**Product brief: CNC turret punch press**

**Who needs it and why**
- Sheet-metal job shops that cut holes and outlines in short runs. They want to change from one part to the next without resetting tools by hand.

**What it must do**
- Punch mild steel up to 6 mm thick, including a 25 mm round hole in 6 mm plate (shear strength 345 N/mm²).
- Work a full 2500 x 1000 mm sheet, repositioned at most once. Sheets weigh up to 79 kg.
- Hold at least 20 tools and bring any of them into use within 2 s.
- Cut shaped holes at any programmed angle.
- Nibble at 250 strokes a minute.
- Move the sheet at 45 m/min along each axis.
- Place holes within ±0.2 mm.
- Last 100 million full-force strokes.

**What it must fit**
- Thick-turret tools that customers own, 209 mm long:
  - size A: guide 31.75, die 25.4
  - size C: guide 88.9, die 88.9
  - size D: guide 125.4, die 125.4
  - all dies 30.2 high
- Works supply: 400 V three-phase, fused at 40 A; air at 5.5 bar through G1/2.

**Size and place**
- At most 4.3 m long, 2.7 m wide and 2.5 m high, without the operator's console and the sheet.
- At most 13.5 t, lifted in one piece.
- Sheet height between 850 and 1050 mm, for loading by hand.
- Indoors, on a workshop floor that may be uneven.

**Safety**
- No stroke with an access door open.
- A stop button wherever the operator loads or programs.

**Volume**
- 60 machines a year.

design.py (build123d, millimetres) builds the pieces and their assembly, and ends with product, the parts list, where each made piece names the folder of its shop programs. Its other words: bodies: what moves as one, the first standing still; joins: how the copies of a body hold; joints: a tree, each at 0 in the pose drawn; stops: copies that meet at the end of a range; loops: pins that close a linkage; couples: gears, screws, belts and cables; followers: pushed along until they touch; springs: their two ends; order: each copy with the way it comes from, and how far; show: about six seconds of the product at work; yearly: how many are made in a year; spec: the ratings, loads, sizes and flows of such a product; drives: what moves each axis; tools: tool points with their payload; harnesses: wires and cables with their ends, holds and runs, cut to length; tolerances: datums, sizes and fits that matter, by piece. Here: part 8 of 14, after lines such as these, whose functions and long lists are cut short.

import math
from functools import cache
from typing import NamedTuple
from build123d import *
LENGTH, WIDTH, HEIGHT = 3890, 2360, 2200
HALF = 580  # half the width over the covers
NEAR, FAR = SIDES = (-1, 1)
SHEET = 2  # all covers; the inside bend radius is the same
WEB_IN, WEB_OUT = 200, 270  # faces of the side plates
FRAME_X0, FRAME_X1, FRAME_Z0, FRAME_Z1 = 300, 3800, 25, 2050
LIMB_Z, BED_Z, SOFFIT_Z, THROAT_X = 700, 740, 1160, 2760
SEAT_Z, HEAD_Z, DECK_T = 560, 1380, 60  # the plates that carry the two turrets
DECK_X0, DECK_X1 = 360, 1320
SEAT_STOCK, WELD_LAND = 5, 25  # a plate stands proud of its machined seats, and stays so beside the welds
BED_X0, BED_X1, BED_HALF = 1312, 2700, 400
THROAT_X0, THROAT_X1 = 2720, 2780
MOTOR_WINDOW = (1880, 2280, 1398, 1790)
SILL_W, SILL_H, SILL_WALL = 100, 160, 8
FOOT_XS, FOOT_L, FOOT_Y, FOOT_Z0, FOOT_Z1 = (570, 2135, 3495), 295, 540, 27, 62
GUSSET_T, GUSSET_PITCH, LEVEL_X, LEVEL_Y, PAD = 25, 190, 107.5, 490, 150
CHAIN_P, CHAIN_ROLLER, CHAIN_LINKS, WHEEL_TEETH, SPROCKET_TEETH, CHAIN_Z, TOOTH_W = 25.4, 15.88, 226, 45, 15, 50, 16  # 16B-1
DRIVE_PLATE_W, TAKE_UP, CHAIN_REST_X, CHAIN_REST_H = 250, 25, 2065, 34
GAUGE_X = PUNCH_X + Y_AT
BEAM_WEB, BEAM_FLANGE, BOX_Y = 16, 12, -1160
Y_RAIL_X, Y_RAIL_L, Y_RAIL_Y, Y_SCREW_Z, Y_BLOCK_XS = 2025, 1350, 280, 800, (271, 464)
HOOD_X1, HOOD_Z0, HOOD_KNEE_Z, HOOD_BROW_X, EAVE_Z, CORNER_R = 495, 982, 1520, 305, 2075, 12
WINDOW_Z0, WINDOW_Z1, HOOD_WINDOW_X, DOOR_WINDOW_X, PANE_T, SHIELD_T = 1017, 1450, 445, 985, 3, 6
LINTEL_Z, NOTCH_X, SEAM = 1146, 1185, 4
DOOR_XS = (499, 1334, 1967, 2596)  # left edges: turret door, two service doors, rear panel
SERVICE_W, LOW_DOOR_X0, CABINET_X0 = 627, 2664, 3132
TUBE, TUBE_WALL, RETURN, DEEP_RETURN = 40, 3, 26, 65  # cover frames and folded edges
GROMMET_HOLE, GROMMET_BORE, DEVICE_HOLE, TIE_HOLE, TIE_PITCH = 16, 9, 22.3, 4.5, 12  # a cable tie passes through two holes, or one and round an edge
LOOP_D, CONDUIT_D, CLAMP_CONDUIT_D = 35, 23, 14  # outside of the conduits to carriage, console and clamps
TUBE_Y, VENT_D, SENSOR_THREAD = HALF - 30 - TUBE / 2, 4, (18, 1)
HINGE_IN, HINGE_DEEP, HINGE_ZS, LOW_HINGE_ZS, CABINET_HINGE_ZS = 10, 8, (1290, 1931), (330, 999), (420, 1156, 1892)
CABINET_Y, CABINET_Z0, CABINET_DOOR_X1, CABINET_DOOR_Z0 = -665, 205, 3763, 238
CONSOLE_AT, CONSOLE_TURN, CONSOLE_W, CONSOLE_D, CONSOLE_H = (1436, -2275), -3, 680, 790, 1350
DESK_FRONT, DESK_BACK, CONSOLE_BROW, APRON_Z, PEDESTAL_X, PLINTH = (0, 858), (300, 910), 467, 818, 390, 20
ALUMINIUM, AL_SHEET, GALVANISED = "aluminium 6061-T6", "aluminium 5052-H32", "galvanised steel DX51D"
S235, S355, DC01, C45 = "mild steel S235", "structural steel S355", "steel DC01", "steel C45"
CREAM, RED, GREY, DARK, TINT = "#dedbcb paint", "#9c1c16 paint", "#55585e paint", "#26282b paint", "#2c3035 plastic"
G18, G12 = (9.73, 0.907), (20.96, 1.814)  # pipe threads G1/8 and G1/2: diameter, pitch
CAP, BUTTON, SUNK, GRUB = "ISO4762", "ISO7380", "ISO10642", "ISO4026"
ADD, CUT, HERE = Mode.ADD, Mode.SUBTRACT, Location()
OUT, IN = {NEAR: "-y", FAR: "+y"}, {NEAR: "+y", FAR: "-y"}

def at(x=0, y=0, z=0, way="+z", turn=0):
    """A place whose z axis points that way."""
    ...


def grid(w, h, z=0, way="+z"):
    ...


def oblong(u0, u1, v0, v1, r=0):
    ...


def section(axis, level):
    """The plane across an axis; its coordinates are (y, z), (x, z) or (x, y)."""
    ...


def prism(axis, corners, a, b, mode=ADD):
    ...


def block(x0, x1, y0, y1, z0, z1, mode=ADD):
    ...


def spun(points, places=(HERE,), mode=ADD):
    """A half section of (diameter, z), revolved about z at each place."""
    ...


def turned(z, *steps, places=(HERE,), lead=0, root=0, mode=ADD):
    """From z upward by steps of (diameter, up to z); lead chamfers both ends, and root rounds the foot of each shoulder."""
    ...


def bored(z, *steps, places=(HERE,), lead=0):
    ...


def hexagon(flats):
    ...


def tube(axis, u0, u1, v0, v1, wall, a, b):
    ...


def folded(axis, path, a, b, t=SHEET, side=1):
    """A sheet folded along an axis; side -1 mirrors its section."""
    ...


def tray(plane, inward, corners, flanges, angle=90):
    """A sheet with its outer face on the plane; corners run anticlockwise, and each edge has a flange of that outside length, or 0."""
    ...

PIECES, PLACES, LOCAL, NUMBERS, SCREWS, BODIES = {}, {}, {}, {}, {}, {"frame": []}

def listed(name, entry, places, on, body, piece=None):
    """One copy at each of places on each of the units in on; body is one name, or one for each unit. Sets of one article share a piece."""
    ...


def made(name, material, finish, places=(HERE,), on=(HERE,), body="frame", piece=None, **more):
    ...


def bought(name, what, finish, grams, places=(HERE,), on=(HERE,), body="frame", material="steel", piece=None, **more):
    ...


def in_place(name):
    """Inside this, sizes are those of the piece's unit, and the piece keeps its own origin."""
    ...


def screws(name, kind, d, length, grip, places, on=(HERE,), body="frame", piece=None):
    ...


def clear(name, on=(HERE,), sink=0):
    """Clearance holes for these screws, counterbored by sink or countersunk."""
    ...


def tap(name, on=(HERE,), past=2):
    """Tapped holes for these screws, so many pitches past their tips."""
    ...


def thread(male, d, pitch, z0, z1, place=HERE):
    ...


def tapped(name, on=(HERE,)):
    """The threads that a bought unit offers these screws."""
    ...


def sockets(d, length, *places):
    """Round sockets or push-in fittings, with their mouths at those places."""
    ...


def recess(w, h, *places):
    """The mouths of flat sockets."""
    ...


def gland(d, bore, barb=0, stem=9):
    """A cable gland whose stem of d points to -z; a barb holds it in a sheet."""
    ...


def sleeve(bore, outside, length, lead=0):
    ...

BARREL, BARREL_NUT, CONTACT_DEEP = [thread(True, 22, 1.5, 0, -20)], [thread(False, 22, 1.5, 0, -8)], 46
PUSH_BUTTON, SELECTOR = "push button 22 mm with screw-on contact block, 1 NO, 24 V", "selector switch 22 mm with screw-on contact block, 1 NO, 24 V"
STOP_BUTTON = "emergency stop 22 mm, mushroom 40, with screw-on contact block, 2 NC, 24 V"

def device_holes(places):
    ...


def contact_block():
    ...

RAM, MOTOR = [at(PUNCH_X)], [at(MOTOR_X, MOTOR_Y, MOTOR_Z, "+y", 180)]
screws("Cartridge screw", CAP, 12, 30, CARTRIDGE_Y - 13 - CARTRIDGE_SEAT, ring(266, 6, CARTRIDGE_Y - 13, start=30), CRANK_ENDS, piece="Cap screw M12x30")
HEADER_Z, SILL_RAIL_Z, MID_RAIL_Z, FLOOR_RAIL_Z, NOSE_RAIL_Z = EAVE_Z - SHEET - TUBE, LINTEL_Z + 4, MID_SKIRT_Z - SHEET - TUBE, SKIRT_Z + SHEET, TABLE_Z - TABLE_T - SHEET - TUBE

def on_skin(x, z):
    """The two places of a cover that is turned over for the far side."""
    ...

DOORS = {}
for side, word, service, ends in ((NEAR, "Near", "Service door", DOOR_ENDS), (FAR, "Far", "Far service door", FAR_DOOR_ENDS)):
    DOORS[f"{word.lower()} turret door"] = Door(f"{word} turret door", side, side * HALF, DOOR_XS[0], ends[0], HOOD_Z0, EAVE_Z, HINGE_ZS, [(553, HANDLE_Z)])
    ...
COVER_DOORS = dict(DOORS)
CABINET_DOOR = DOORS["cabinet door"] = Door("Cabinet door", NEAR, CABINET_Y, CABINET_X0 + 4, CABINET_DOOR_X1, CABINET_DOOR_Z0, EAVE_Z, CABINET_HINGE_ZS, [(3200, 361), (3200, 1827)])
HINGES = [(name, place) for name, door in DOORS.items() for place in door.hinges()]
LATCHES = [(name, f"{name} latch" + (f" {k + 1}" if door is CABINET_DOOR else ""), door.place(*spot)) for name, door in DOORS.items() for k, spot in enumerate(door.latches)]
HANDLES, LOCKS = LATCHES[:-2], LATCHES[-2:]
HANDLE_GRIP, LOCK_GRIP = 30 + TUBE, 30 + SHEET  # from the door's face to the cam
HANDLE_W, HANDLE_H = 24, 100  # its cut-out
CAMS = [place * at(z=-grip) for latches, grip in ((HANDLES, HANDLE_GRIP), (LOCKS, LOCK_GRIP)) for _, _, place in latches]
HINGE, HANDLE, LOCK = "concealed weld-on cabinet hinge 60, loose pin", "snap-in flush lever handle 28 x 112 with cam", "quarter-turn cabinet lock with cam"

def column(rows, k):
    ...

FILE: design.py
made("Door shield", "PC", "clear", [at(z=-SHEET - SHIELD_T)], PLACES["Door window"], ("near turret door", "far turret door"))
bought("Hinge bracket", HINGE, "bare steel", 90, on=column(HINGES, 1), material=S235)
bought("Hinge leaf", HINGE, "bare steel", 25, on=column(HINGES, 1), body=column(HINGES, 0), material=S235)
bought("Handle case", HANDLE, "chrome", 25, on=column(HANDLES, 2), body=column(HANDLES, 0), material="ABS")
bought("Lock case", LOCK, "chrome", 60, on=column(LOCKS, 2), body=column(LOCKS, 0), material="zinc", threads=BARREL)
for word, what, latches, grip in (("Handle", HANDLE, HANDLES, HANDLE_GRIP), ("Lock", LOCK, LOCKS, LOCK_GRIP)):
    bought(f"{word} lever", what, "chrome", 60, on=column(latches, 2), body=column(latches, 1), material="zinc", threads=tapped("Cam screw", [at(z=-grip)]))
bought("Latch nut", "panel nut M22 x 1.5", "zinc steel", 12, [at(z=-SHEET)], column(LOCKS, 2), column(LOCKS, 0), threads=BARREL_NUT)
bought("Latch cam", "latch cam 60 x 3 with run-up ramps", "zinc steel", 30, on=CAMS, body=column(LATCHES, 1))


def door_leaf(door, corners=None, flanges=(RETURN, RETURN, RETURN, 30)):
    tray(section("y", door.face), door.side, corners or oblong(door.x0, door.x1, door.z0, door.z1), flanges)
    with Locations(*door.hinges()):
        block(HINGE_IN - SHEET, HINGE_IN, 2.5 * SHEET - HINGE_DEEP, 30, -32, 32, CUT)
    if door is not CABINET_DOOR:
        with Locations(*[door.place(*spot) for spot in door.latches]):
            prism("z", oblong(-HANDLE_W / 2, HANDLE_W / 2, -HANDLE_H / 2, HANDLE_H / 2, 1), -SHEET, 0, CUT)


def plain_door(name):
    with BuildPart() as p, Locations(PLACES[DOORS[name].piece][0].inverse()):
        door_leaf(DOORS[name])
    return p.part


def turret_door(name):
    d = DOORS[name]
    with BuildPart() as p, Locations(PLACES[d.piece][0].inverse()):
        door_leaf(d, [(d.x0, d.z0), (NOTCH_X, d.z0), (NOTCH_X, LINTEL_Z), (d.x1, LINTEL_Z), (d.x1, d.z1), (d.x0, d.z1)], (RETURN, 0, 0, RETURN, RETURN, 30))
        prism("y", oblong(d.x0 + 40, DOOR_WINDOW_X - 20, WINDOW_Z0 + 20, WINDOW_Z1 - 20, 8), -HALF, HALF, CUT)
    return p.part


def make_near_turret_door():
    return turret_door("near turret door")


def make_far_turret_door():
    return turret_door("far turret door")


def make_service_door():
    return plain_door("near service door 1")


def make_far_service_door():
    return plain_door("far service door 1")


def make_near_low_door():
    return plain_door("near low door")


def make_far_low_door():
    return plain_door("far low door")


def make_door_window():
    half = (WINDOW_Z1 - WINDOW_Z0) / 2
    with BuildPart() as p:
        prism("z", oblong(2, DOOR_WINDOW_X - DOOR_XS[0], -half, half, 2), 0, PANE_T)
    return p.part


def make_door_shield():
    """Behind the window; a blow from inside presses it against the door's steel."""
    half = (WINDOW_Z1 - WINDOW_Z0) / 2
    with BuildPart() as p:
        prism("z", oblong(15, DOOR_WINDOW_X - DOOR_XS[0] + 5, -half - 5, half + 5, 5), 0, SHIELD_T)
    return p.part


def make_hinge_bracket():
    with BuildPart() as p:
        block(-8, 8, 12, 22, -30, 30)
        block(-5, 0, 7, 12, -30, 30)
        turned(-30, (11, -15.1), (6, 15.1), (11, 30))
        for side in SIDES:
            block(-5, 0, 0, 7, side * 15.1, side * 30)
    return p.part


def make_hinge_leaf():
    with BuildPart() as p:
        block(-16, 3, -6, -3, -15, 15)
        turned(-15, (11, 15))
        bored(-15, (6.1, 15))
    return p.part


def make_handle_case():
    u, v = HANDLE_W / 2 - 0.2, HANDLE_H / 2 - 0.2
    with BuildPart() as p:
        prism("z", oblong(-14, 14, -56, 56, 3), 0, 2.5)
        tube("z", -u, u, -v, v, 1.2, -14, 0)
        with GridLocations(0, 60, 1, 2), PolarLocations(0, 2):  # barbs
            prism("y", [(u, -SHEET), (u + 0.8, -SHEET), (u, -SHEET - 5)], -10, 10)
        turned(-20, (18, 0))
        bored(-20, (12.1, 2.5))
    return p.part


def make_lock_case():
    with BuildPart() as p:
        turned(-20, (22, 0), (28, 2.5))
        bored(-20, (12.1, 2.5))
    return p.part


def latch_spindle(grip):
    turned(-grip, (14, -20.1), (12, 2.6), (18, 7))
    block(-4, 4, -4, 4, -grip - 2.8, -grip)
    tap("Cam screw", [at(z=-grip)])
    bored(-grip - 3, (5, -grip))


def make_handle_lever():
    with BuildPart() as p:
        prism("z", oblong(-9, 9, -48, 48, 3), 2.6, 6)
        latch_spindle(HANDLE_GRIP)
    return p.part


def make_lock_lever():
    with BuildPart() as p:
        block(-2, 2, -8, 8, 6, 18)
        latch_spindle(LOCK_GRIP)
    return p.part


def make_latch_nut():
    with BuildPart() as p:
        prism("z", hexagon(27), -8, 0)
        bored(-8, (22, 0))
    return p.part


def make_latch_cam():
    """The tongue's edges are bent back, and draw the door in."""
    ramp = [(-10, -3.5), (-3, 0), (3, 0), (10, -3.5)]
    with BuildPart() as p:
        prism("z", [(-16, -10), (10, -10, 5), (10, 10, 5), (-16, 10)], -3, 0)
        prism("x", ramp + [(y, z - 3) for y, z in ramp[::-1]], -62, -16)
        block(-4.03, 4.03, -4.03, 4.03, -3, 0, CUT)
    return p.part


# ======== Cabinet
CABINET_FRONT, CABINET_MID = CABINET_Y + 30, (CABINET_X0 + LENGTH) / 2
CABINET_MOUTH = CABINET_X0 + 33, CABINET_DOOR_X1 - 33, CABINET_Z0 + 50, EAVE_Z - 33
SEAL_W, SEAL_T, SEAL_SQUEEZE = 12, 10, 3  # the mouth's rim is turned out, and its edge presses into the door's seal
RIM_Y = CABINET_Y + SHEET + SEAL_T - SEAL_SQUEEZE
CABINET_BACK = at(CABINET_MID, -WEB_OUT - SHEET, (CABINET_Z0 + EAVE_Z) / 2, "-y")  # x to the right, y up
MOUNTING_PLATE = CABINET_BACK * at(z=23)
DUCT_W, DUCT_H, DUCT_L, DUCT_YS, UPRIGHT_X, UPRIGHT_YS = 40, 100, 540, (-320, -60, 400, 660), 310, (-90, 450)
DUCT_GAP, DUCT_PITCH = 30, 40  # every second finger is broken out
DRIVE_LUG, DRIVE_CONTROL_DEEP, DRIVE_DATA_X, DRIVE_DATA_DEEP = 14, 60, 15, 95
DRIVE_PLUG_XS = {"Large servo drive": (-25, 35), "Middle servo drive": (-20, 25), "Small servo drive": (-8, 14)}  # motor terminals and encoder socket, underneath
CNC_PORTS = {port: at(x, 96, 45, "+y") for port, x in (("encoder", -120), ("console", -80), ("supply", 0), ("plc", 80), ("drives", 120))}
PLC_PORT, LAMP_SOCKET = at(-15, -50, 45, "-y"), at(z=-8, way="-z")
# The motors' cables lie in lanes on the large drives' screen brackets, where their screens are clamped
SCREEN_X, SCREEN_DROP, SCREEN_LANE, LANE_PITCH = -45, 217, 70, 22
MAINS_INLET, CABLE_GLAND_D = at(3410, -440, CABINET_Z0, "-z"), 32
CONSOLE = at(*CONSOLE_AT, turn=CONSOLE_TURN)
EARTH_STUDS = [CABINET_BACK * at(UPRIGHT_X, DUCT_YS[0] - 130), CABINET_DOOR.place(3640, 1060) * at(z=-SHEET, way="-z"), CONSOLE * at(700, CONSOLE_W - SHEET, 1200, "-y", -90)]
CONSOLE_INLET = at(CONSOLE_D, CONSOLE_W - 150, 130, "+x")
EARTH_BODIES = ("frame", "cabinet door", "frame")
ISOLATOR, LAMP_BLOCK, CABINET_RESET = CABINET_DOOR.place(3298, 1720), CABINET_DOOR.place(3485, 1720), CABINET_DOOR.place(3422, 1522)
CABINET_BUTTONS = [CABINET_DOOR.place(3422, z) for z in (1405, 1287)]
# name: what it is, grams, width, height, depth, places on the mounting plate
SERVO_DRIVES = {"Large servo drive": ("servo drive 3 kW, 400 V, 11.9 A, safe torque off, with screen bracket, 110 x 260 x 200", 4500, 110, 260, 200, [at(-200, 180), at(-80, 180)]),
                "Middle servo drive": ("servo drive 1.5 kW, 400 V, 5.4 A, safe torque off, 80 x 180 x 180", 2300, 80, 180, 180, [at(40, 190)]),
                "Small servo drive": ("two-axis servo drive 2 x 0.4 kW, 400 V, 2 x 1.5 A, safe torque off, with input fuses 6 A, 90 x 200 x 180", 2800, 90, 200, 180, [at(160, 180)]),
                "CNC unit": ("CNC control unit, 5 axes, 24 V 60 W, 300 x 220 x 150", 4000, 300, 220, 150, [at(0, -500)])}

screws("Cabinet screw", CAP, 10, 40, 25, [at(x, y, 23) for x in (-250, 250) for y in (-700, 700)], [CABINET_BACK], piece="Cap screw M10x40")
screws("Servo drive screw", CAP, 5, 14, 4, [place * at(0, side * (h / 2 - 7), 4) for *_, h, _, places in SERVO_DRIVES.values() for place in places for side in SIDES], [MOUNTING_PLATE], piece="Cap screw M5x14")
screws("Lamp block screw", BUTTON, 4, 8, SHEET, [at(side * 45, 0, -SHEET, "-z") for side in SIDES], [LAMP_BLOCK], "cabinet door", piece="Trim screw")
VENT, VENTS = 177, [at(LENGTH, CABINET_FRONT + 150, z, "+x") for _, z in CABINET_DOOR.latches]
DUCT = f"slotted PVC trunking {DUCT_W} x {DUCT_H} with lid, self-adhesive"
bought("Cabinet fan", "snap-in filter fan for a cut-out of 177, 105 m3/h, 230 V 19 W", "light grey plastic", 1000, VENTS[:1], material="ABS")
bought("Cabinet filter", "snap-in outlet filter for a cut-out of 177", "light grey plastic", 350, VENTS[1:], material="ABS")
bought("Cabinet seal", f"self-adhesive EPDM foam sealing strip {SEAL_W} x {SEAL_T}", "black rubber", 90, [at(y=CABINET_Y + SHEET)], body="cabinet door", material="foam")
bought("Wiring duct", DUCT, "grey plastic", 370, [at(y=y) for y in DUCT_YS], [MOUNTING_PLATE], material="PVC")
bought("Upright duct", DUCT, "grey plastic", 370, [at(UPRIGHT_X, y, turn=90) for y in UPRIGHT_YS], [CABINET_BACK], material="PVC", piece="Wiring duct")
bought("Earth stud", "weld stud M6 x 16, ISO 13918 PT, steel 4.8, copper plated", "copper plated steel", 3, on=EARTH_STUDS, body=EARTH_BODIES, material=S235,
       threads=[thread(True, 6, 1, 1, 16)])
listed("Earth nut", {"bought": "ISO4032 M6"}, [at(z=1)], EARTH_STUDS, EARTH_BODIES)  # the paint is masked round each stud, and under the screw that bonds the frame
screws("Earth screw", CAP, 6, 16, SHEET, [at(200, -892)], [CABINET_BACK], piece="Wall unit screw")
bought("Cable gland", f"snap-in gland for a hole of {CABLE_GLAND_D}, with strain relief for cable or conduit of {CONDUIT_D}", "black plastic", 25,
       on=[MAINS_INLET, CONSOLE * CONSOLE_INLET * at(z=SHEET)], material="PA6")
made("Cabinet", DC01, CREAM, [at(CABINET_X0, -WEB_OUT, CABINET_Z0)])
made("Cabinet floor", DC01, CREAM, [at(CABINET_X0, -WEB_OUT, CABINET_Z0)])
made("Cabinet top", DC01, CREAM, [at(CABINET_X0, -WEB_OUT, EAVE_Z)])
made("Cabinet pilaster", DC01, CREAM, [at(LENGTH, CABINET_Y, CABINET_Z0)])
made("Mounting plate", GALVANISED, "zinc steel", [at(z=23)], [CABINET_BACK])
made("Plate spacer", S235, "zinc steel", [place * at(z=-23) for place in SCREWS["Cabinet screw"].places], [CABINET_BACK])
for name, (what, grams, *_, places) in SERVO_DRIVES.items():
    bought(name, what, "dark grey plastic", grams, places, [MOUNTING_PLATE], material="aluminium")


def make_cabinet():
    """Back, sides, their lips and rims; floor and top are welded in."""
    x0, x1 = CABINET_MOUTH[:2]
    walls = [(LENGTH, CABINET_FRONT), (LENGTH, -WEB_OUT), (CABINET_X0, -WEB_OUT), (CABINET_X0, CABINET_FRONT)]
    with BuildPart() as p, in_place("Cabinet"):
        folded("z", [(x1, RIM_Y), (x1, CABINET_FRONT), *walls, (x0, CABINET_FRONT), (x0, RIM_Y)], CABINET_Z0, EAVE_Z)
        for z0, z1 in ((CABINET_Z0, CABINET_MOUTH[2]), (CABINET_MOUTH[3], EAVE_Z)):  # the door's folds pass here
            block(x0 - 2 * SHEET, x1 + 2 * SHEET, RIM_Y, CABINET_FRONT + SHEET, z0, z1, CUT)
        clear("Cabinet screw", [CABINET_BACK])
        clear("Earth screw", [CABINET_BACK])
        with Locations(CABLE_ENTRY):
            block(-VENT / 2, VENT / 2, -ENTRY_H / 2, ENTRY_H / 2, -SHEET, 0, CUT)
        with Locations(*VENTS):
            block(-VENT / 2, VENT / 2, -VENT / 2, VENT / 2, -SHEET, 0, CUT)
    return p.part


def cabinet_end(name, z, rim_z, path):
    """A sheet that fits between the walls, with a lip and rim across the mouth; the lip's ears meet the lips of the sides."""
    x0, x1 = CABINET_MOUTH[:2]
    low, high = sorted((z + SHEET / 2, rim_z))
    with BuildPart() as p, in_place(name):
        prism("z", oblong(CABINET_X0 + SHEET, LENGTH - SHEET, CABINET_FRONT + 2 * SHEET, -WEB_OUT - SHEET, SHEET + 0.5), z, z + SHEET)
        folded("x", path, x0 + SHEET + 0.3, x1 - SHEET - 0.3)
        block(x0 - 2 * SHEET + 0.3, x1 + 2 * SHEET - 0.3, CABINET_FRONT, CABINET_FRONT + SHEET, low + 4, high - 4)
        bored(-SHEET, (CABLE_GLAND_D, 0), places=[MAINS_INLET])
    return p.part


def make_cabinet_floor():
    z = CABINET_MOUTH[2]
    return cabinet_end("Cabinet floor", CABINET_Z0, z, [(RIM_Y, z), (CABINET_FRONT, z), (CABINET_FRONT, CABINET_Z0), (CABINET_FRONT + 10, CABINET_Z0)])


def make_cabinet_top():
    z = CABINET_MOUTH[3]
    return cabinet_end("Cabinet top", EAVE_Z - SHEET, z, [(CABINET_FRONT + 10, EAVE_Z), (CABINET_FRONT, EAVE_Z), (CABINET_FRONT, z), (RIM_Y, z)])


def make_cabinet_seal():
    x0, x1, z0, z1 = CABINET_MOUTH
    with BuildPart() as p:
        for inset, mode in (((SHEET - SEAL_W) / 2, ADD), ((SHEET + SEAL_W) / 2, CUT)):
            block(x0 + inset, x1 - inset, 0, SEAL_T, z0 + inset, z1 - inset, mode)
    return p.part


def duct_openings(length):
    count = length // DUCT_PITCH
    return [DUCT_PITCH * (k - (count - 1) / 2) for k in range(count)]


DUCT_OPENINGS = duct_openings(DUCT_L)


def duct(length, high=DUCT_H):
    with BuildPart() as p:
        tube("x", -DUCT_W / 2, DUCT_W / 2, 0, high, 1.5, -length / 2, length / 2)
        with Locations(*[(x, 0) for x in duct_openings(length)]):
            block(-DUCT_GAP / 2, DUCT_GAP / 2, -DUCT_W, DUCT_W, 3.5, high - 3.5, CUT)
    return p.part


def make_wiring_duct():
    return duct(DUCT_L)


def make_cable_gland():
    return gland(CABLE_GLAND_D, CONDUIT_D, 1.5)


def make_earth_stud():
    with BuildPart() as p:
        turned(0, (7.5, 1), (6, 16))
    return p.part


def make_earth_nut():
    return nut(6, 10, 5.2)


def snap_frame(high=VENT):
    half, top = VENT / 2 - 0.2, high / 2 - 0.2
    prism("z", oblong(-102, 102, -high / 2 - 13.5, high / 2 + 13.5, 4), 0, 5)
    block(-half, half, -top, top, -25, 0)
    block(1.5 - half, half - 1.5, 1.5 - top, top - 1.5, -25, 2, CUT)
    for reach, turn in ((half, 0), (top, 90)):
        with PolarLocations(0, 2, turn):  # barbs
            prism("y", [(reach, -SHEET), (reach + 0.8, -SHEET), (reach, -SHEET - 5)], -15, 15)


def make_cabinet_filter():
    with BuildPart() as p:
        snap_frame()
        with GridLocations(12, 0, 14, 1):
            block(-3, 3, -80, 80, 2, 5, CUT)
    return p.part


def make_cabinet_fan():
    half = VENT / 2 - 0.2
    with BuildPart() as p:
        add(make_cabinet_filter())
        block(-half, half, -half, half, -28, -25)
        block(-60, 60, -60, 60, -66, -28)
        with PolarLocations(38, 6):
            bored(-66, (34, -25))
    return p.part


def make_cabinet_pilaster():
    with BuildPart() as p, in_place("Cabinet pilaster"):
        tray(section("y", CABINET_Y), NEAR, oblong(CABINET_DOOR_X1 + SEAM, LENGTH - 4, CABINET_DOOR_Z0, EAVE_Z), [30] * 4)
    return p.part

def make_cabinet_door():
    with BuildPart() as p, Locations(PLACES["Cabinet door"][0].inverse()):
        door_leaf(CABINET_DOOR)
        with Locations(LAMP_BLOCK):
            prism("z", oblong(-20, 20, -10, 10, 2), -SHEET, 0, CUT)
        device_holes([ISOLATOR, CABINET_RESET, *CABINET_BUTTONS, *column(LOCKS, 2)])
        clear("Lamp block screw", [LAMP_BLOCK])
    return p.part


def make_mounting_plate():
    with BuildPart() as p:
        prism("z", oblong(-275, 275, -850, 850, 5), -3, 0)
        clear("Cabinet screw", [at(z=-23)])
        tap("Servo drive screw")
        tap("Hat rail screw", [MOUNTING_PLATE.inverse() * place for place in HAT_RAILS])
    return p.part


def make_plate_spacer():
    return sleeve(11, 25, 20)


def servo_drive(name):
    w, h, deep = SERVO_DRIVES[name][2:5]
    with BuildPart() as p:
        block(-w / 2, w / 2, -h / 2, h / 2, 0, 4)
        block(-w / 2, w / 2, DRIVE_LUG - h / 2, h / 2 - DRIVE_LUG, 4, deep)
        if name == "CNC unit":
            recess(14, 13, *[CNC_PORTS[port] for port in ("console", "plc", "drives")])
            recess(24, 11, CNC_PORTS["encoder"], CNC_PORTS["supply"])
        else:
            recess(14, 13, *[at(side * DRIVE_DATA_X, h / 2 - DRIVE_LUG, DRIVE_DATA_DEEP, "+y") for side in SIDES])
            recess(32, 11, at(0, h / 2 - DRIVE_LUG, DRIVE_CONTROL_DEEP, "+y"))
        if name == "Large servo drive":  # its screen bracket
            block(SCREEN_X - 10, SCREEN_X + 10, -SCREEN_DROP, -h / 2, 0, 4)
            block(SCREEN_X - 10, SCREEN_X + 10, -SCREEN_DROP, 2 - SCREEN_DROP, 0, deep)
            with Locations(*[(SCREEN_X, -SCREEN_DROP, SCREEN_LANE + LANE_PITCH * (k - 0.5)) for k in range(7)]):
                prism("y", oblong(-6, 6, -3, 3), 0, 2, CUT)
        bored(0, (5.5, 4), places=[at(0, side * (h / 2 - 7)) for side in SIDES])
    return p.part


LAMPS = "six-window indicator lamp block 100 x 72, LED 24 V"
bought("Lamp block", LAMPS, "black plastic", 120, on=[LAMP_BLOCK], body="cabinet door", material="PC", threads=tapped("Lamp block screw"))
bought("Lamp lenses", LAMPS, "#4f9488 plastic", 20, [at(z=7)], [LAMP_BLOCK], "cabinet door", "PC")


def make_lamp_block():
    with BuildPart() as p:
        block(-50, 50, -36, 36, 0, 10)
        block(-42, 42, -28, 28, 7, 10, CUT)
        block(-17, 17, -7, 7, LAMP_SOCKET.position.Z, 0)  # its socket
        tap("Lamp block screw")
    return p.part


def make_lamp_lenses():
    with BuildPart() as p:
        block(-42, 42, -28, 28, 0, 1)
        with GridLocations(28, 28, 3, 2):
            block(-12.5, 12.5, -12.5, 12.5, 1, 4)
    return p.part


# ======== Console. On its desk and display face x runs to the operator's right and y up the slope.
def console_face(low, high):
    return Plane((low[0], CONSOLE_W, low[1]), x_dir=(0, -1, 0), z_dir=(low[1] - high[1], 0, high[0] - low[0])).location


DESK = console_face(DESK_FRONT, DESK_BACK)
DISPLAY_T, DISPLAY_H, MONITOR_DEEP = 5, 428, 60
DISPLAY = console_face(DESK_BACK, (CONSOLE_BROW, CONSOLE_H)) * at(0, 42, DISPLAY_T)
# middle, width and height on the display panel or desk
SCREEN, GRAPHIC_PANE, STATUS_PANE = (at(147, 297), 174, 145), (at(465, 288), 298, 206), (at(148, 103), 220, 123)
NC_KEYS, MACHINE_KEYS = (at(180, 126), 224, 116), (at(492, 145), 295, 154)
DESK_SCREW_XS, DESK_SCREW_YS = [70 + 188 * k for k in range(4)], (22, 260)
CONSOLE_STOP, CONSOLE_SELECTOR, CONSOLE_PLUGS = at(540, 68), at(608, 68), [at(340, 140), at(373, 140)]
CONSOLE_UPPER = [(CONSOLE_D, CONSOLE_H - 60), (CONSOLE_D, CONSOLE_H), (CONSOLE_BROW, CONSOLE_H), DESK_BACK, (*DESK_FRONT, 6), (0, APRON_Z)]
CONSOLE_LOWER = [(SHEET, APRON_Z - 1), (SHEET, 740), (292, 740), (PEDESTAL_X, 650), (PEDESTAL_X, PLINTH), (CONSOLE_D, PLINTH), (CONSOLE_D, PLINTH + 60)]
SCREEN_PORTS = {port: at(x, y, -160, "-z") for port, x, y in (("data", -55, 35), ("supply", -10, 35), ("video", 50, 35), ("status", -55, -35), ("keys", -10, -35), ("panel", 50, -35))}
MONITOR_PORTS, KEYBOARD_PORT = [at(x, 0, -MONITOR_DEEP, "-z") for x in (-35, 35)], at(0, 25, -30, "-z")  # supply and data
BASE_X0, BASE_T, TOE_W = 30, 10, 140  # the base's two toes reach forward under the desk
CONSOLE_FEET = [at(x, y, PLINTH - BASE_T, "-z") for x in (BASE_X0 + 25, CONSOLE_D - 25) for y in (25, CONSOLE_W - 25)]


def corners_of(item, inset, z, way="+z"):
    place, w, h = item
    return [place * corner for corner in grid(w - 2 * inset, h - 2 * inset, z, way)]


def cut_out(item, inset, on=HERE, r=8):
    place, w, h = item
    with Locations(on * place):
        prism("z", oblong(inset - w / 2, w / 2 - inset, inset - h / 2, h / 2 - inset, r), -10, 1, CUT)


screws("Pane screw", BUTTON, 4, 16, PANE_T + DISPLAY_T + SHEET, corners_of(GRAPHIC_PANE, 9, PANE_T) + corners_of(STATUS_PANE, 9, PANE_T), [CONSOLE * DISPLAY])
screws("Screen screw", BUTTON, 4, 8, 4, corners_of(SCREEN, -10, -DISPLAY_T - 4, "-z"), [CONSOLE * DISPLAY], piece="Trim screw")
screws("Keyboard screw", BUTTON, 5, 10, SHEET, [at(x, y) for x in DESK_SCREW_XS for y in DESK_SCREW_YS], [CONSOLE * DESK], piece="Guard screw")
screws("Apron screw", BUTTON, 4, 4, SHEET, [at(2 * SHEET, y, 776, "+x") for y in (40, 170, 610)], [CONSOLE])
screws("Console back screw", BUTTON, 4, 8, SHEET, [at(CONSOLE_D + SHEET, y, z, "+x") for y in (40, 640) for z in (PLINTH + 40, CONSOLE_H - 40)], [CONSOLE], piece="Trim screw")
made("Console side", DC01, CREAM, [at(), at(0, CONSOLE_W - SHEET)], [CONSOLE])
made("Console top", DC01, CREAM, on=[CONSOLE])
made("Console front", DC01, CREAM, on=[CONSOLE])
made("Console back", DC01, CREAM, [at(CONSOLE_D)], [CONSOLE])
made("Console base", S235, CREAM, [at(z=PLINTH)], [CONSOLE], threads=[thread(False, 8, 1.25, 0, -BASE_T, at(z=-PLINTH) * foot) for foot in CONSOLE_FEET])
made("Console apron", DC01, GREY, [at(z=APRON_Z)], [CONSOLE])
made("Long apron plate", AL_SHEET, "aluminium", [at(0, 105, 776, "-x", 90)], [CONSOLE])
made("Short apron plate", AL_SHEET, "aluminium", [at(0, 614, 776, "-x", 90)], [CONSOLE])
made("Display panel", AL_SHEET, GREY, on=[CONSOLE * DISPLAY])
made("Graphic pane", "acrylic", "#101112 plastic", [GRAPHIC_PANE[0]], [CONSOLE * DISPLAY])
made("Status pane", "acrylic", "#1c1f1c plastic", [STATUS_PANE[0]], [CONSOLE * DISPLAY])
bought("NC screen", "CNC display unit 9 inch, 24 V 20 W", "#7d8587 plastic", 3200, [SCREEN[0]], [CONSOLE * DISPLAY], material="ABS")
for name, what, grams, item, first in (("Graphic monitor", "open-frame colour monitor 12 inch, 24 V 30 W", 3500, GRAPHIC_PANE, 0), ("Status display", "message display unit, 8 lines, 24 V 6 W", 700, STATUS_PANE, 4)):
    bought(name, what, "black paint", grams, [item[0]], [CONSOLE * DISPLAY], threads=tapped("Pane screw", [item[0].inverse()])[first:first + 4])
for word, item, first in (("NC", NC_KEYS, 0), ("Machine", MACHINE_KEYS, 4)):
    what = f"CNC key panel {item[1]} x {item[2]}, 24 V"
    bought(f"{word} keyboard", what, "dark grey plastic", 600, [item[0]], [CONSOLE * DESK], material="aluminium", threads=tapped("Keyboard screw", [item[0].inverse()])[first:first + 4])
    bought(f"{word} keys", what, "#c9bd84 plastic", 60, [item[0]], [CONSOLE * DESK], material="ABS")
bought("Console foot", "machine foot 40 x 10, stud M8", "black plastic", 30, CONSOLE_FEET, [CONSOLE], threads=[thread(True, 8, 1.25, 0, -9)])


def make_console_side():
    with BuildPart() as p:
        prism("y", [*CONSOLE_UPPER[1:4], (*DESK_FRONT, 8), (0, APRON_Z), (2 * SHEET, APRON_Z), (2 * SHEET, 740), *CONSOLE_LOWER[2:6]], 0, SHEET)
    return p.part


def make_console_top():
    with BuildPart() as p:
        folded("y", CONSOLE_UPPER, SHEET, CONSOLE_W - SHEET)
        for item, inset, face in ((SCREEN, 0, DISPLAY), (GRAPHIC_PANE, 18, DISPLAY), (STATUS_PANE, 18, DISPLAY)):
            cut_out(item, inset, face)
        for item in (NC_KEYS, MACHINE_KEYS):
            cut_out(item, -0.5, DESK, r=3.5)
        device_holes([DISPLAY * place for place in (CONSOLE_STOP, CONSOLE_SELECTOR)])
        bored(-DISPLAY_T - SHEET, (26, 0), places=[DISPLAY * place for place in CONSOLE_PLUGS])  # room for the plugs' barbs
        clear("Pane screw", [DISPLAY])
        clear("Screen screw", [DISPLAY])
        clear("Keyboard screw", [DESK])
        tap("Console back screw")
    return p.part


def make_console_front():
    with BuildPart() as p:
        folded("y", CONSOLE_LOWER, SHEET, CONSOLE_W - SHEET)
        clear("Apron screw")
        tap("Console back screw")
    return p.part


def make_console_back():
    with BuildPart() as p, in_place("Console back"):
        prism("x", oblong(0, CONSOLE_W, PLINTH + 20, CONSOLE_H - 20, 3), CONSOLE_D, CONSOLE_D + SHEET)
        clear("Console back screw")
        bored(0, (CABLE_GLAND_D, SHEET), places=[CONSOLE_INLET])
    return p.part


def make_console_apron():
    with BuildPart() as p, in_place("Console apron"):
        folded("z", [(205, CONSOLE_W + SHEET), (0, CONSOLE_W + SHEET), (0, -SHEET), (205, -SHEET)], 775, APRON_Z)
        block(0, SHEET, SHEET, CONSOLE_W - SHEET, 728, 775)
        tap("Apron screw")
    return p.part


def pane(w, h, t, holes=0):
    """A flat plate, with a screw hole so far in from each corner."""
    with BuildPart() as p:
        prism("z", oblong(-w / 2, w / 2, -h / 2, h / 2, 2), 0, t)
        if holes:
            bored(0, (4.5, t), places=grid(w - 2 * holes, h - 2 * holes))
    return p.part


def make_long_apron_plate():
    return pane(202, 42, SHEET)


def make_short_apron_plate():
    return pane(120, 42, SHEET)


def make_graphic_pane():
    return pane(*GRAPHIC_PANE[1:], PANE_T, 9)


def make_status_pane():
    return pane(*STATUS_PANE[1:], PANE_T, 9)


def make_display_panel():
    with BuildPart() as p:
        prism("z", oblong(0, CONSOLE_W, 0, DISPLAY_H, 4), -DISPLAY_T, 0)
        for item, inset in ((SCREEN, 0), (GRAPHIC_PANE, 18), (STATUS_PANE, 18)):
            cut_out(item, inset)
        device_holes([CONSOLE_STOP, CONSOLE_SELECTOR, *CONSOLE_PLUGS])
        clear("Pane screw")
        tap("Screen screw")
    return p.part


def make_nc_screen():
    u, v, back = SCREEN[1] / 2, SCREEN[2] / 2, -DISPLAY_T - SHEET
    with BuildPart() as p:
        prism("z", oblong(0.5 - u, u - 0.5, 0.5 - v, v - 0.5, 8), -160, -3)
        block(-u - 18, u + 18, -v - 18, v + 18, back - 2, back)
        recess(21, 13, *SCREEN_PORTS.values())
        with in_place("NC screen"):
            clear("Screen screw")
    return p.part


def monitor(item):
    """Its screen stands in the opening just behind the pane; the pane's screws hold its flange."""
    place, w, h = item
    back = -DISPLAY_T - SHEET
    with BuildPart() as p:
        prism("z", oblong(19 - w / 2, w / 2 - 19, 19 - h / 2, h / 2 - 19, 8), -MONITOR_DEEP, -1)
        prism("z", oblong(-w / 2, w / 2, -h / 2, h / 2, 4), back - 7, back)
        recess(21, 15, *MONITOR_PORTS)
        tap("Pane screw", [place.inverse()])
    return p.part


def make_graphic_monitor():
    return monitor(GRAPHIC_PANE)


def make_status_display():
    return monitor(STATUS_PANE)


def keyboard(item, bars):
    """It lies flush in the desk, on two bars that are screwed up against the sheet."""
    place, w, h = item
    with BuildPart() as p:
        prism("z", oblong(-w / 2, w / 2, -h / 2, h / 2, 3), -8, 0)
        prism("z", oblong(13 - w / 2, w / 2 - 13, 13 - h / 2, h / 2 - 13, 8), -30, 0)
        recess(12, 11, KEYBOARD_PORT)
        with Locations(place.inverse()):
            for x in bars:
                block(x - 10, x + 10, DESK_SCREW_YS[0] - 10, DESK_SCREW_YS[1] + 10, -12, -SHEET)
            tap("Keyboard screw")
    return p.part


def key_mat(columns, rows, x):
    with BuildPart() as p, Locations((x, 0)):
        block(-9 * columns, 9 * columns, -9 * rows, 9 * rows, 0, 0.5)
        with GridLocations(18, 18, columns, rows):
            block(-7, 7, -7, 7, 0.5, 2.5)
    return p.part


def make_nc_keyboard():
    return keyboard(NC_KEYS, DESK_SCREW_XS[:2])


def make_machine_keyboard():
    return keyboard(MACHINE_KEYS, DESK_SCREW_XS[2:])


def make_nc_keys():
    return key_mat(8, 5, -25)


def make_machine_keys():
    return key_mat(14, 6, 0)


def make_console_foot():
    with BuildPart() as p:
        turned(-9, (8, 0), (40, PLINTH - BASE_T), lead=0.6)
    return p.part


def nut(d, flats, height):
    with BuildPart() as p:
        prism("z", hexagon(flats), 0, height)
        bored(0, (d, height))
    return p.part


def make_console_base():
    half = [(PEDESTAL_X - 5, TOE_W, 30), (BASE_X0, TOE_W, 20), (BASE_X0, -5, 20), (CONSOLE_D + 5, -5, 5)]
    with BuildPart() as p:
        prism("z", half + [(x, CONSOLE_W - y, r) for x, y, r in half[::-1]], -BASE_T, 0)
        with in_place("Console base"):
            bored(-BASE_T, (8, 0), places=CONSOLE_FEET)
    return p.part


# ======== Controls on hood, carriage, cabinet and console. Each place is the face that a device's bezel seats on.
HOOD_PLATE, HOOD_PLATE_SIZE = at(371, -HALF, 1569, "-y"), (158, 112)
BOX_PLATE, BOX_PLATE_SIZE = at(GAUGE_X + 348, BOX_Y, 1058, "-y"), (128, 108)
HOOD_SELECTOR, *HOOD_JOGS = [HOOD_PLATE * at(x, -16, SHEET) for x in (-46, 0, 46)]
BOX_START, BOX_STOP, BOX_SELECTOR = [BOX_PLATE * at(x, y, SHEET) for x, y in ((-29, 18), (29, 18), (0, -28))]
BOX_PLUG = BOX_PLATE * at(-29, -84)
DESK_STOP, DESK_SELECTOR = [CONSOLE * DISPLAY * place * at(z=1) for place in (CONSOLE_STOP, CONSOLE_SELECTOR)]
HOOD_STOPS = [place * at(z=1) for place in on_skin(420, 1680)]  # beside the turret doors, each on its legend
# name: what it is, colour, and for each copy its place, the thickness that it grips and its body
DEVICES = {
    "Green button": (PUSH_BUTTON, "#1f7a55 plastic", [*[(place, 4, "frame") for place in HOOD_JOGS], (BOX_START, 4, "carriage")]),
    "Black button": (PUSH_BUTTON, "black plastic", [(place, 2, "cabinet door") for place in CABINET_BUTTONS]),
    "Reset button": ("industrial push button 22 mm, square, momentary, 1 NO, lit 24 V", "#6b1a1e plastic", [(CABINET_RESET, 2, "cabinet door")]),
    "Selector": (SELECTOR, "black plastic", [(HOOD_SELECTOR, 4, "frame"), (BOX_SELECTOR, 4, "carriage"), (DESK_SELECTOR, 8, "frame")]),
    "Emergency stop": (STOP_BUTTON, "red plastic", [(BOX_STOP, 4, "carriage"), (DESK_STOP, 8, "frame"), *[(place, 3, "frame") for place in HOOD_STOPS]]),
    "Isolator": ("lockable main switch 3-pole 40 A 400 V, centre fixing, plate 100 x 100", "black plastic", [(ISOLATOR, 2, "cabinet door")]),
}
screws("Hood plate screw", BUTTON, 4, 8, SHEET, corners_of((HERE, *HOOD_PLATE_SIZE), 7, SHEET), [HOOD_PLATE], piece="Trim screw")
screws("Box plate screw", BUTTON, 4, 8, SHEET, corners_of((HERE, *BOX_PLATE_SIZE), 7, SHEET), [BOX_PLATE], "carriage", piece="Trim screw")
made("Hood plate", AL_SHEET, DARK, on=[HOOD_PLATE])
made("Box plate", AL_SHEET, DARK, on=[BOX_PLATE], body="carriage")
for name, (what, colour, rows) in DEVICES.items():
    bought(name, what, colour, 25, on=column(rows, 0), body=column(rows, 2), material="PA6", threads=BARREL)
    bought(f"{name} contacts", what, "grey plastic", 30, on=[place * at(z=-grip) for place, grip, _ in rows], body=column(rows, 2), material="PA6", threads=BARREL_NUT)
bought("Blanking plug", f"snap-in hole plug 22 for a panel of {DISPLAY_T}", "grey plastic", 3, CONSOLE_PLUGS, [CONSOLE * DISPLAY], material="PA6")
bought("Box plug", f"snap-in hole plug 22 for a panel of {SHEET}", "grey plastic", 2, on=[BOX_PLUG], body="carriage", material="PA6")
bought("Stop legend", "emergency stop legend disc 75", "yellow plastic", 5, [at(z=-1)], [DESK_STOP, *HOOD_STOPS], material="PVC")
bought("Selector legend", "legend plate 40 x 55", "aluminium", 5, [at(z=-1)], [DESK_SELECTOR], material="aluminium")


def control_plate(size, place, devices):
    with BuildPart() as p:
        add(pane(*size, SHEET, 7))
        device_holes([place.inverse() * device for device in devices])
    return p.part


def make_hood_plate():
    return control_plate(HOOD_PLATE_SIZE, HOOD_PLATE, [HOOD_SELECTOR, *HOOD_JOGS])


def make_box_plate():
    return control_plate(BOX_PLATE_SIZE, BOX_PLATE, [BOX_START, BOX_STOP, BOX_SELECTOR])


def make_green_button():
    with BuildPart() as p:
        turned(-20, (22, 0), (29.5, 10), (22.5, 11.5), lead=0.5)
    return p.part


def make_reset_button():
    with BuildPart() as p:
        turned(-20, (22, 0))
        prism("z", oblong(-17, 17, -19, 19, 2), 0, 10)
        prism("z", oblong(-13, 13, -15, 15, 1), 10, 13)
    return p.part


def make_selector():
    with BuildPart() as p:
        turned(-20, (22, 0), (30, 9), (23, 12))
        with Locations(at(turn=45)):
            prism("z", oblong(-3.5, 3.5, -11, 14, 2), 12, 25)
    return p.part


def make_emergency_stop():
    with BuildPart() as p:
        turned(-20, (22, 0), (29.5, 11), (20, 20))
        spun([(0, 20), (40, 20), (40, 39, 8), (0, 39)])
    return p.part


def make_isolator():
    with BuildPart() as p:
        prism("z", oblong(-50, 50, -50, 50, 4), 0, 8)
        turned(-20, (22, 0), (78, 16))
        prism("z", oblong(-9, 9, -38, 38, 6), 16, 42)
    return p.part


def make_isolator_contacts():
    with BuildPart() as p:
        add(contact_block())
        block(-32, 32, -38, 38, -85, -22)
    return p.part


def hole_plug(grip):
    with BuildPart() as p:
        spun([(0, 0), (20, 0), (20, -grip - 5), (22, -grip - 5), (23.3, -grip), (22, -grip), (22, 0), (27, 0), (27, 3, 2), (0, 3)])
        with PolarLocations(0, 2, 0, 180):
            block(-1.5, 1.5, -12, 12, -grip - 5, 0, CUT)
    return p.part


def make_blanking_plug():
    return hole_plug(DISPLAY_T)


def make_box_plug():
    return hole_plug(SHEET)


def make_stop_legend():
    return sleeve(DEVICE_HOLE, 75, 1)


def make_selector_legend():
    with BuildPart() as p:
        prism("z", [(-20, -20, 18), (20, -20, 18), (20, 35, 2), (-20, 35, 2)], 0, 1)
        bored(0, (DEVICE_HOLE, 1))
    return p.part


make_black_button = make_green_button
make_green_button_contacts = make_black_button_contacts = make_reset_button_contacts = make_selector_contacts = make_emergency_stop_contacts = contact_block

# ======== Switchgear, air set, oil pump and door sensors
HAT_RAILS = [MOUNTING_PLATE * at(0, y) for y in (560, -200, -765)]
STRIP_TERMINALS, STRIP_PITCH, TIER_PITCH, MOTOR_TERMINALS_W, MAINS_PITCH = 45, 5, 15, 35, 12
# name: what it is, grams, width, height, depth, its rail, places along it
SWITCHGEAR = {"Drive breaker": ("miniature circuit breaker, 3 poles, C25, 400 V", 380, 54, 85, 75, 0, [-220]),
              "Motor breaker": ("motor protection breaker, 3 poles, 10 to 16 A, 400 V, with auxiliary contact", 330, 45, 97, 90, 0, [-160]),
              "Control breaker": ("miniature circuit breaker, 2 poles, C10, 230 V", 250, 36, 85, 75, 0, [-100]),
              "Contactor": ("rail contactor, 3 poles, 25 A, 400 V, mirror contact, coil 24 V DC", 550, 45, 85, 100, 0, [-40, 20, 80, 140]),
              "Safety relay": ("modular two-channel safety relay, 36 inputs, 8 safe outputs with set delays, feedback loop, 24 V", 400, 67.5, 100, 115, 0, [200]),
              "Power supply": ("rail-mounted power supply, 230 V to 24 V 10 A", 900, 60, 125, 125, 1, [215]),
              "PLC module": ("rail-mounted PLC module, 48 in, 32 out, 24 V", 620, 160, 100, 80, 1, [95]),
              "Terminal strip": (f"rail terminals: four of 6 mm2 for 400 V, a partition, {STRIP_TERMINALS} three-tier ones of 2.5 mm2 with jumpers, fused 2 A and 4 A for 24 V", 870,
                                 MOTOR_TERMINALS_W + STRIP_TERMINALS * STRIP_PITCH, 100, 80, 1, [-120]),
              "Mains terminals": ("covered rail terminals 16 mm2, 400 V 63 A: five for the supply, three bridged groups, neutral and earth bar", 700, 270, 70, 65, 2, [0])}
# name: what it is, grams, width, height, place on a side plate
WALL_UNITS = {"Air set": ("air service set G1/2: lockable valve, filter, regulator, lubricator, pressure switch, 10 bar", 1900, 154, 280, at(2815, -WEB_OUT, 500, "-y")),
              "Oil pump": ("central lubrication pump with 2 L tank, 15 bar, 24 V 30 W", 3200, 200, 280, at(3010, -WEB_OUT, 400, "-y")),
              "Valve island": ("valve island, 6 solenoid valves 5/2, G1/8, 24 V 6 W", 1100, 150, 130, at(3010, -WEB_OUT, 660, "-y")),
              "Press valve": ("monitored double solenoid valve 3/2 for clutch and brake, G1/2, 24 V 22 W", 2200, 120, 180, at(2430, WEB_OUT, 1600, "+y", 180))}
# Control cables enter the cabinet in line with the lowest duct, and the motors' cables above them.
CONTROL_ENTRY_Z, GROMMET_PITCH, ENTRY_H = 820, 25, 400
CABLE_ENTRY = at(CABINET_X0, -400, 950, "-x", -90)
# The mouths of the wall units' fittings and sockets
AIR_OUTLETS, AIR_SWITCH_SOCKET = {d: at(97, 70, z, "+y") for d, z in ((12, 17), (8, 42), (16, 86))}, at(0, 103, 38, "+y")
ISLAND_PORTS = [[at(21 * k - 52.5, 43, z, "+y") for z in (10.5, 23)] for k in range(6)]
ISLAND_INLET, ISLAND_SOCKET = at(-98, -20, 17, "-y"), at(64, -12, 76)
PUMP_OUTLETS, PUMP_SOCKET = [at(x, 123, 100, "+y") for x in (-60, -35, -15)], at(-20, 60, 118)
PRESS_PORTS, PRESS_SOCKET = {"inlet": at(-75, -35, 60, "-x"), "clutch": at(0, -85, 65, "-y"), "brake": at(22, -25, 110)}, at(-54, 45, 45, "-x")
DOOR_SENSOR_L, AIR_INLET_DEEP = 78, 25
AIR_INLET, PEDAL_SOCKET = at(-77, 35, 45, "-x"), at(2250, -1050, 10, "-y")
DOOR_SENSORS = [at(door.x0 + 100, door.side * (HALF - 8), (HEADER_Z if door.z1 == EAVE_Z else FLOOR_RAIL_Z) + TUBE / 2, OUT[door.side]) for door in COVER_DOORS.values()]
LOOP_CLAMP = at(2500, TUBE / 2 - TUBE_Y + 32, FLOOR_RAIL_Z + TUBE / 2)  # the fixed end of the carriage's supply loop
screws("Hat rail screw", BUTTON, 5, 10, 1, [at(side * 235, 0, 1) for side in SIDES], HAT_RAILS, piece="Guard screw")
screws("Wall unit screw", CAP, 6, 16, 4, [place * at(0, side * (h / 2 - 8), 4) for *_, h, place in WALL_UNITS.values() for side in SIDES])
bought("Hat rail", "top-hat rail 35 x 7.5, 500 long", "zinc steel", 180, on=HAT_RAILS)
bought("Cable entry", f"snap-in cable entry frame for a cut-out of {VENT} x {ENTRY_H}, split grommets with strain relief, IP54", "dark grey plastic", 600, on=[CABLE_ENTRY], material="PA6")
bought("Door sensor", "inductive safety interlock sensor M18, 8 mm, two outputs, 24 V", "yellow plastic", 80, on=DOOR_SENSORS, material="brass", threads=[thread(True, *SENSOR_THREAD, -22, -64)])
bought("Loop clamp", f"pipe clamp DIN 3015-1 for {LOOP_D}, on weld plate", "green plastic", 170, on=[LOOP_CLAMP], material=S235)
for name, (what, grams, *_, k, xs) in SWITCHGEAR.items():
    bought(name, what, "light grey plastic", grams, [at(x) for x in xs], [HAT_RAILS[k]], material="PA6")
for name, (what, grams, *_, place) in WALL_UNITS.items():
    bought(name, what, "aluminium", grams, on=[place], material="aluminium")
PIECES["Air set"]["threads"] = [thread(False, *G12, 0, -15, AIR_INLET)]
bought("Pedal socket", "cable socket M12, 4 poles, 24 V, for the plug of the clamps' foot switch", "black plastic", 25, on=[PEDAL_SOCKET], material="PA6")


def make_hat_rail():
    with BuildPart() as p:
        folded("x", [(-17.5, 6.5), (-13.5, 6.5), (-13.5, 0), (13.5, 0), (13.5, 6.5), (17.5, 6.5)], -250, 250, t=1)
        clear("Hat rail screw")
    return p.part


def rail_device(name):
    w, h, deep = SWITCHGEAR[name][2:5]
    nose = min(22.5, h / 2 - 14)
    with BuildPart() as p:
        block(-w / 2, w / 2, -h / 2, h / 2, 7.5, deep - 15)
        block(-w / 2, w / 2, -nose, nose, 7.5, deep)
        for side in SIDES:  # hooks behind the rail, and terminals
            prism("x", [(side * y, z) for y, z in ((19.5, 7.5), (17.6, 7.5), (17.6, 6.5), (16.9, 6.5), (17.6, 3), (19.5, 3))], -w / 2, w / 2)
            with Locations((0, side * (h / 2 - 8))), GridLocations(14, 0, int(w // 14), 1):
                bored(deep - 20, (6, deep))
        if name == "PLC module":
            recess(14, 13, PLC_PORT)
    return p.part


def make_cable_entry():
    with BuildPart() as p:
        snap_frame(ENTRY_H)
        with Locations(CABLE_ENTRY.inverse()):
            for place, d in GROMMETS:
                turned(-14, (d + 6, 3), places=[place])
                bored(-14, (d + 0.2, 5), places=[place])
    return p.part


def make_door_sensor():
    with BuildPart() as p:
        turned(-DOOR_SENSOR_L, (12, -64), (18, 0), lead=0.5)
        prism("z", hexagon(24), -22, -18)  # its nut
    return p.part


def make_loop_clamp():
    with BuildPart() as p:
        block(-37, 37, -32, -29, -15, 15)
        block(-35, 35, -29, 29, -15, 15)
        turned(29, (10, 33), places=[at(side * 26, way="+y") for side in SIDES], lead=0.5)  # its screws
        bored(-15, (LOOP_D, 15), lead=1.5)
    return p.part


def make_pedal_socket():
    with BuildPart() as p:
        turned(0, (13, 12), (20, 42), (15, 54), lead=1)
        bored(44, (12, 54))
        turned(44, (8, 53))
    return p.part


def wall_plate(name):
    _, _, w, h, place = WALL_UNITS[name]
    prism("z", oblong(-w / 2, w / 2, -h / 2, h / 2, 5), 0, 4)
    clear("Wall unit screw", [place.inverse()])


def make_air_set():
    with BuildPart() as p:
        wall_plate("Air set")
        block(-77, 77, 10, 60, 4, 85)
        turned(-115, (14, -100), (56, 10), (44, 100), places=[at(side * 40, 0, 50, "+y") for side in SIDES], lead=3)  # bowls and caps
        turned(85, (42, 108), places=[at(-40, 35)])  # gauge
        block(-14, 14, 60, 95, 20, 55)  # pressure switch
        sockets(12, 8, AIR_SWITCH_SOCKET)
        block(77, 110, 25, 55, 6, 100)  # branching block
        for d, port in AIR_OUTLETS.items():
            sockets(d + 7, 15, port)
        bored(-AIR_INLET_DEEP, (18, -15), (G12[0], 0), places=[AIR_INLET])  # G1/2 port
    return p.part


def make_oil_pump():
    with BuildPart() as p:
        wall_plate("Oil pump")
        prism("y", oblong(-95, 95, 3, 125, 12), -120, 10)
        block(-95, 20, 10, 115, 4, 110)
        turned(10, (50, 60), places=[at(58, 0, 70, "+y")], lead=3)  # filler
        sockets(11, 8, *PUMP_OUTLETS)
        sockets(12, 8, PUMP_SOCKET)
    return p.part


def make_valve_island():
    with BuildPart() as p:
        wall_plate("Valve island")
        block(-75, 75, -35, 35, 4, 30)
        with GridLocations(21, 0, 6, 1):
            block(-9, 9, -48, 48, 30, 68)
        block(-108, -75, -8, 14, 6, 28)  # inlet elbow
        sockets(19, 12, ISLAND_INLET)
        sockets(11, 8, *[port for pair in ISLAND_PORTS for port in pair])
        block(62, 75, -30, 10, 30, 68)
        sockets(12, 8, ISLAND_SOCKET)
    return p.part


def make_press_valve():
    with BuildPart() as p:
        wall_plate("Press valve")
        block(-55, 55, -65, 20, 4, 90)
        with GridLocations(52, 0, 2, 1):
            block(-20, 20, 20, 70, 25, 70)
        sockets(24, 20, *PRESS_PORTS.values())
        sockets(12, 8, PRESS_SOCKET)
    return p.part


# ======== Frame: two C-shaped plates and the ties between them, welded, stress-relieved and machined as one
# name: from x, to x, from z, to z of each copy
TIES = {"Base plate": [(FRAME_X0, FRAME_X1 - 30, FRAME_Z0, FRAME_Z0 + 30)],
        "Seat plate": [(DECK_X0, DECK_X1, SEAT_Z - DECK_T - SEAT_STOCK, SEAT_Z + SEAT_STOCK)],
        "Head plate": [(DECK_X0, DECK_X1, HEAD_Z - SEAT_STOCK, HEAD_Z + DECK_T + SEAT_STOCK)],
        "Soffit plate": [(1430, BED_X1, SOFFIT_Z, SOFFIT_Z + 40)],
        "Crown plate": [(1460, 3000, FRAME_Z1 - 40, FRAME_Z1)],
        "Throat plate": [(THROAT_X0, THROAT_X1 + SEAT_STOCK, 650, 1290)],
        "Head wall": [(x, x + 40, 1470, FRAME_Z1) for x in (880, 1400)],
        "Bed rib": [(x, x + 30, 80, SEAT_Z) for x in (1400, CHAIN_REST_X - 15, THROAT_X0)],
        "Rear tie": [(FRAME_X1 - 30, FRAME_X1, z, z + 420) for z in (80, FRAME_Z1 - 420)],
        "Head rib": [(CHAIN_REST_X - 15, CHAIN_REST_X + 15, SOFFIT_Z + 40, HEAD_Z - CHAIN_Z - TOOTH_W - CHAIN_REST_H)]}
PIPE_HOLE, RAIL_SHOULDER = 120, (17 - Y_RAIL_Y, 32 - Y_RAIL_Y)
SILL_Y, DRAWER_L = WEB_OUT + SILL_W, TIES["Bed rib"][0][0] - FRAME_X0

LEVELS = [at(x + LEVEL_X, side * LEVEL_Y) for side in SIDES for x in FOOT_XS]
for name, rows in TIES.items():
    made(name, S355, GREY, [at(x0, 0, z0) for x0, _, z0, _ in rows])
made("Near side plate", S355, GREY, [at(FRAME_X0, -WEB_OUT, FRAME_Z0)])
made("Far side plate", S355, GREY, [at(FRAME_X0, WEB_OUT, FRAME_Z0)])
made("Bed plate", S355, GREY, [at(BED_X0, 0, LIMB_Z)])
made("Motor shelf", S355, GREY, [at(MOTOR_WINDOW[0] + 40, 0, MOTOR_WINDOW[2])])
made("Sill", S235, GREY, [at(FRAME_X0, side * (WEB_OUT + SILL_W / 2), FRAME_Z0) for side in SIDES])
made("Foot", S235, GREY, [at(x, side * SILL_Y, (FOOT_Z0 + FOOT_Z1) / 2, "-z" if side == NEAR else "+z") for side in SIDES for x in FOOT_XS],
     threads=[thread(False, 30, 3.5, (FOOT_Z1 - FOOT_Z0) / 2, (FOOT_Z0 - FOOT_Z1) / 2, at(LEVEL_X, LEVEL_Y - SILL_Y))])
made("Foot gusset", S235, GREY, [at(x + dx + GUSSET_T / 2, side * SILL_Y, FOOT_Z1, turn=90 - 90 * side) for side in SIDES for x in FOOT_XS for dx in (0, GUSSET_PITCH)])
made("Slug chute", S235, GREY, [at(z=SEAT_Z - DECK_T, way="-z")], RAM)
made("Slug drawer", DC01, GREY, [at(FRAME_X0, 0, FRAME_Z0 + 30)], body="slug drawer")
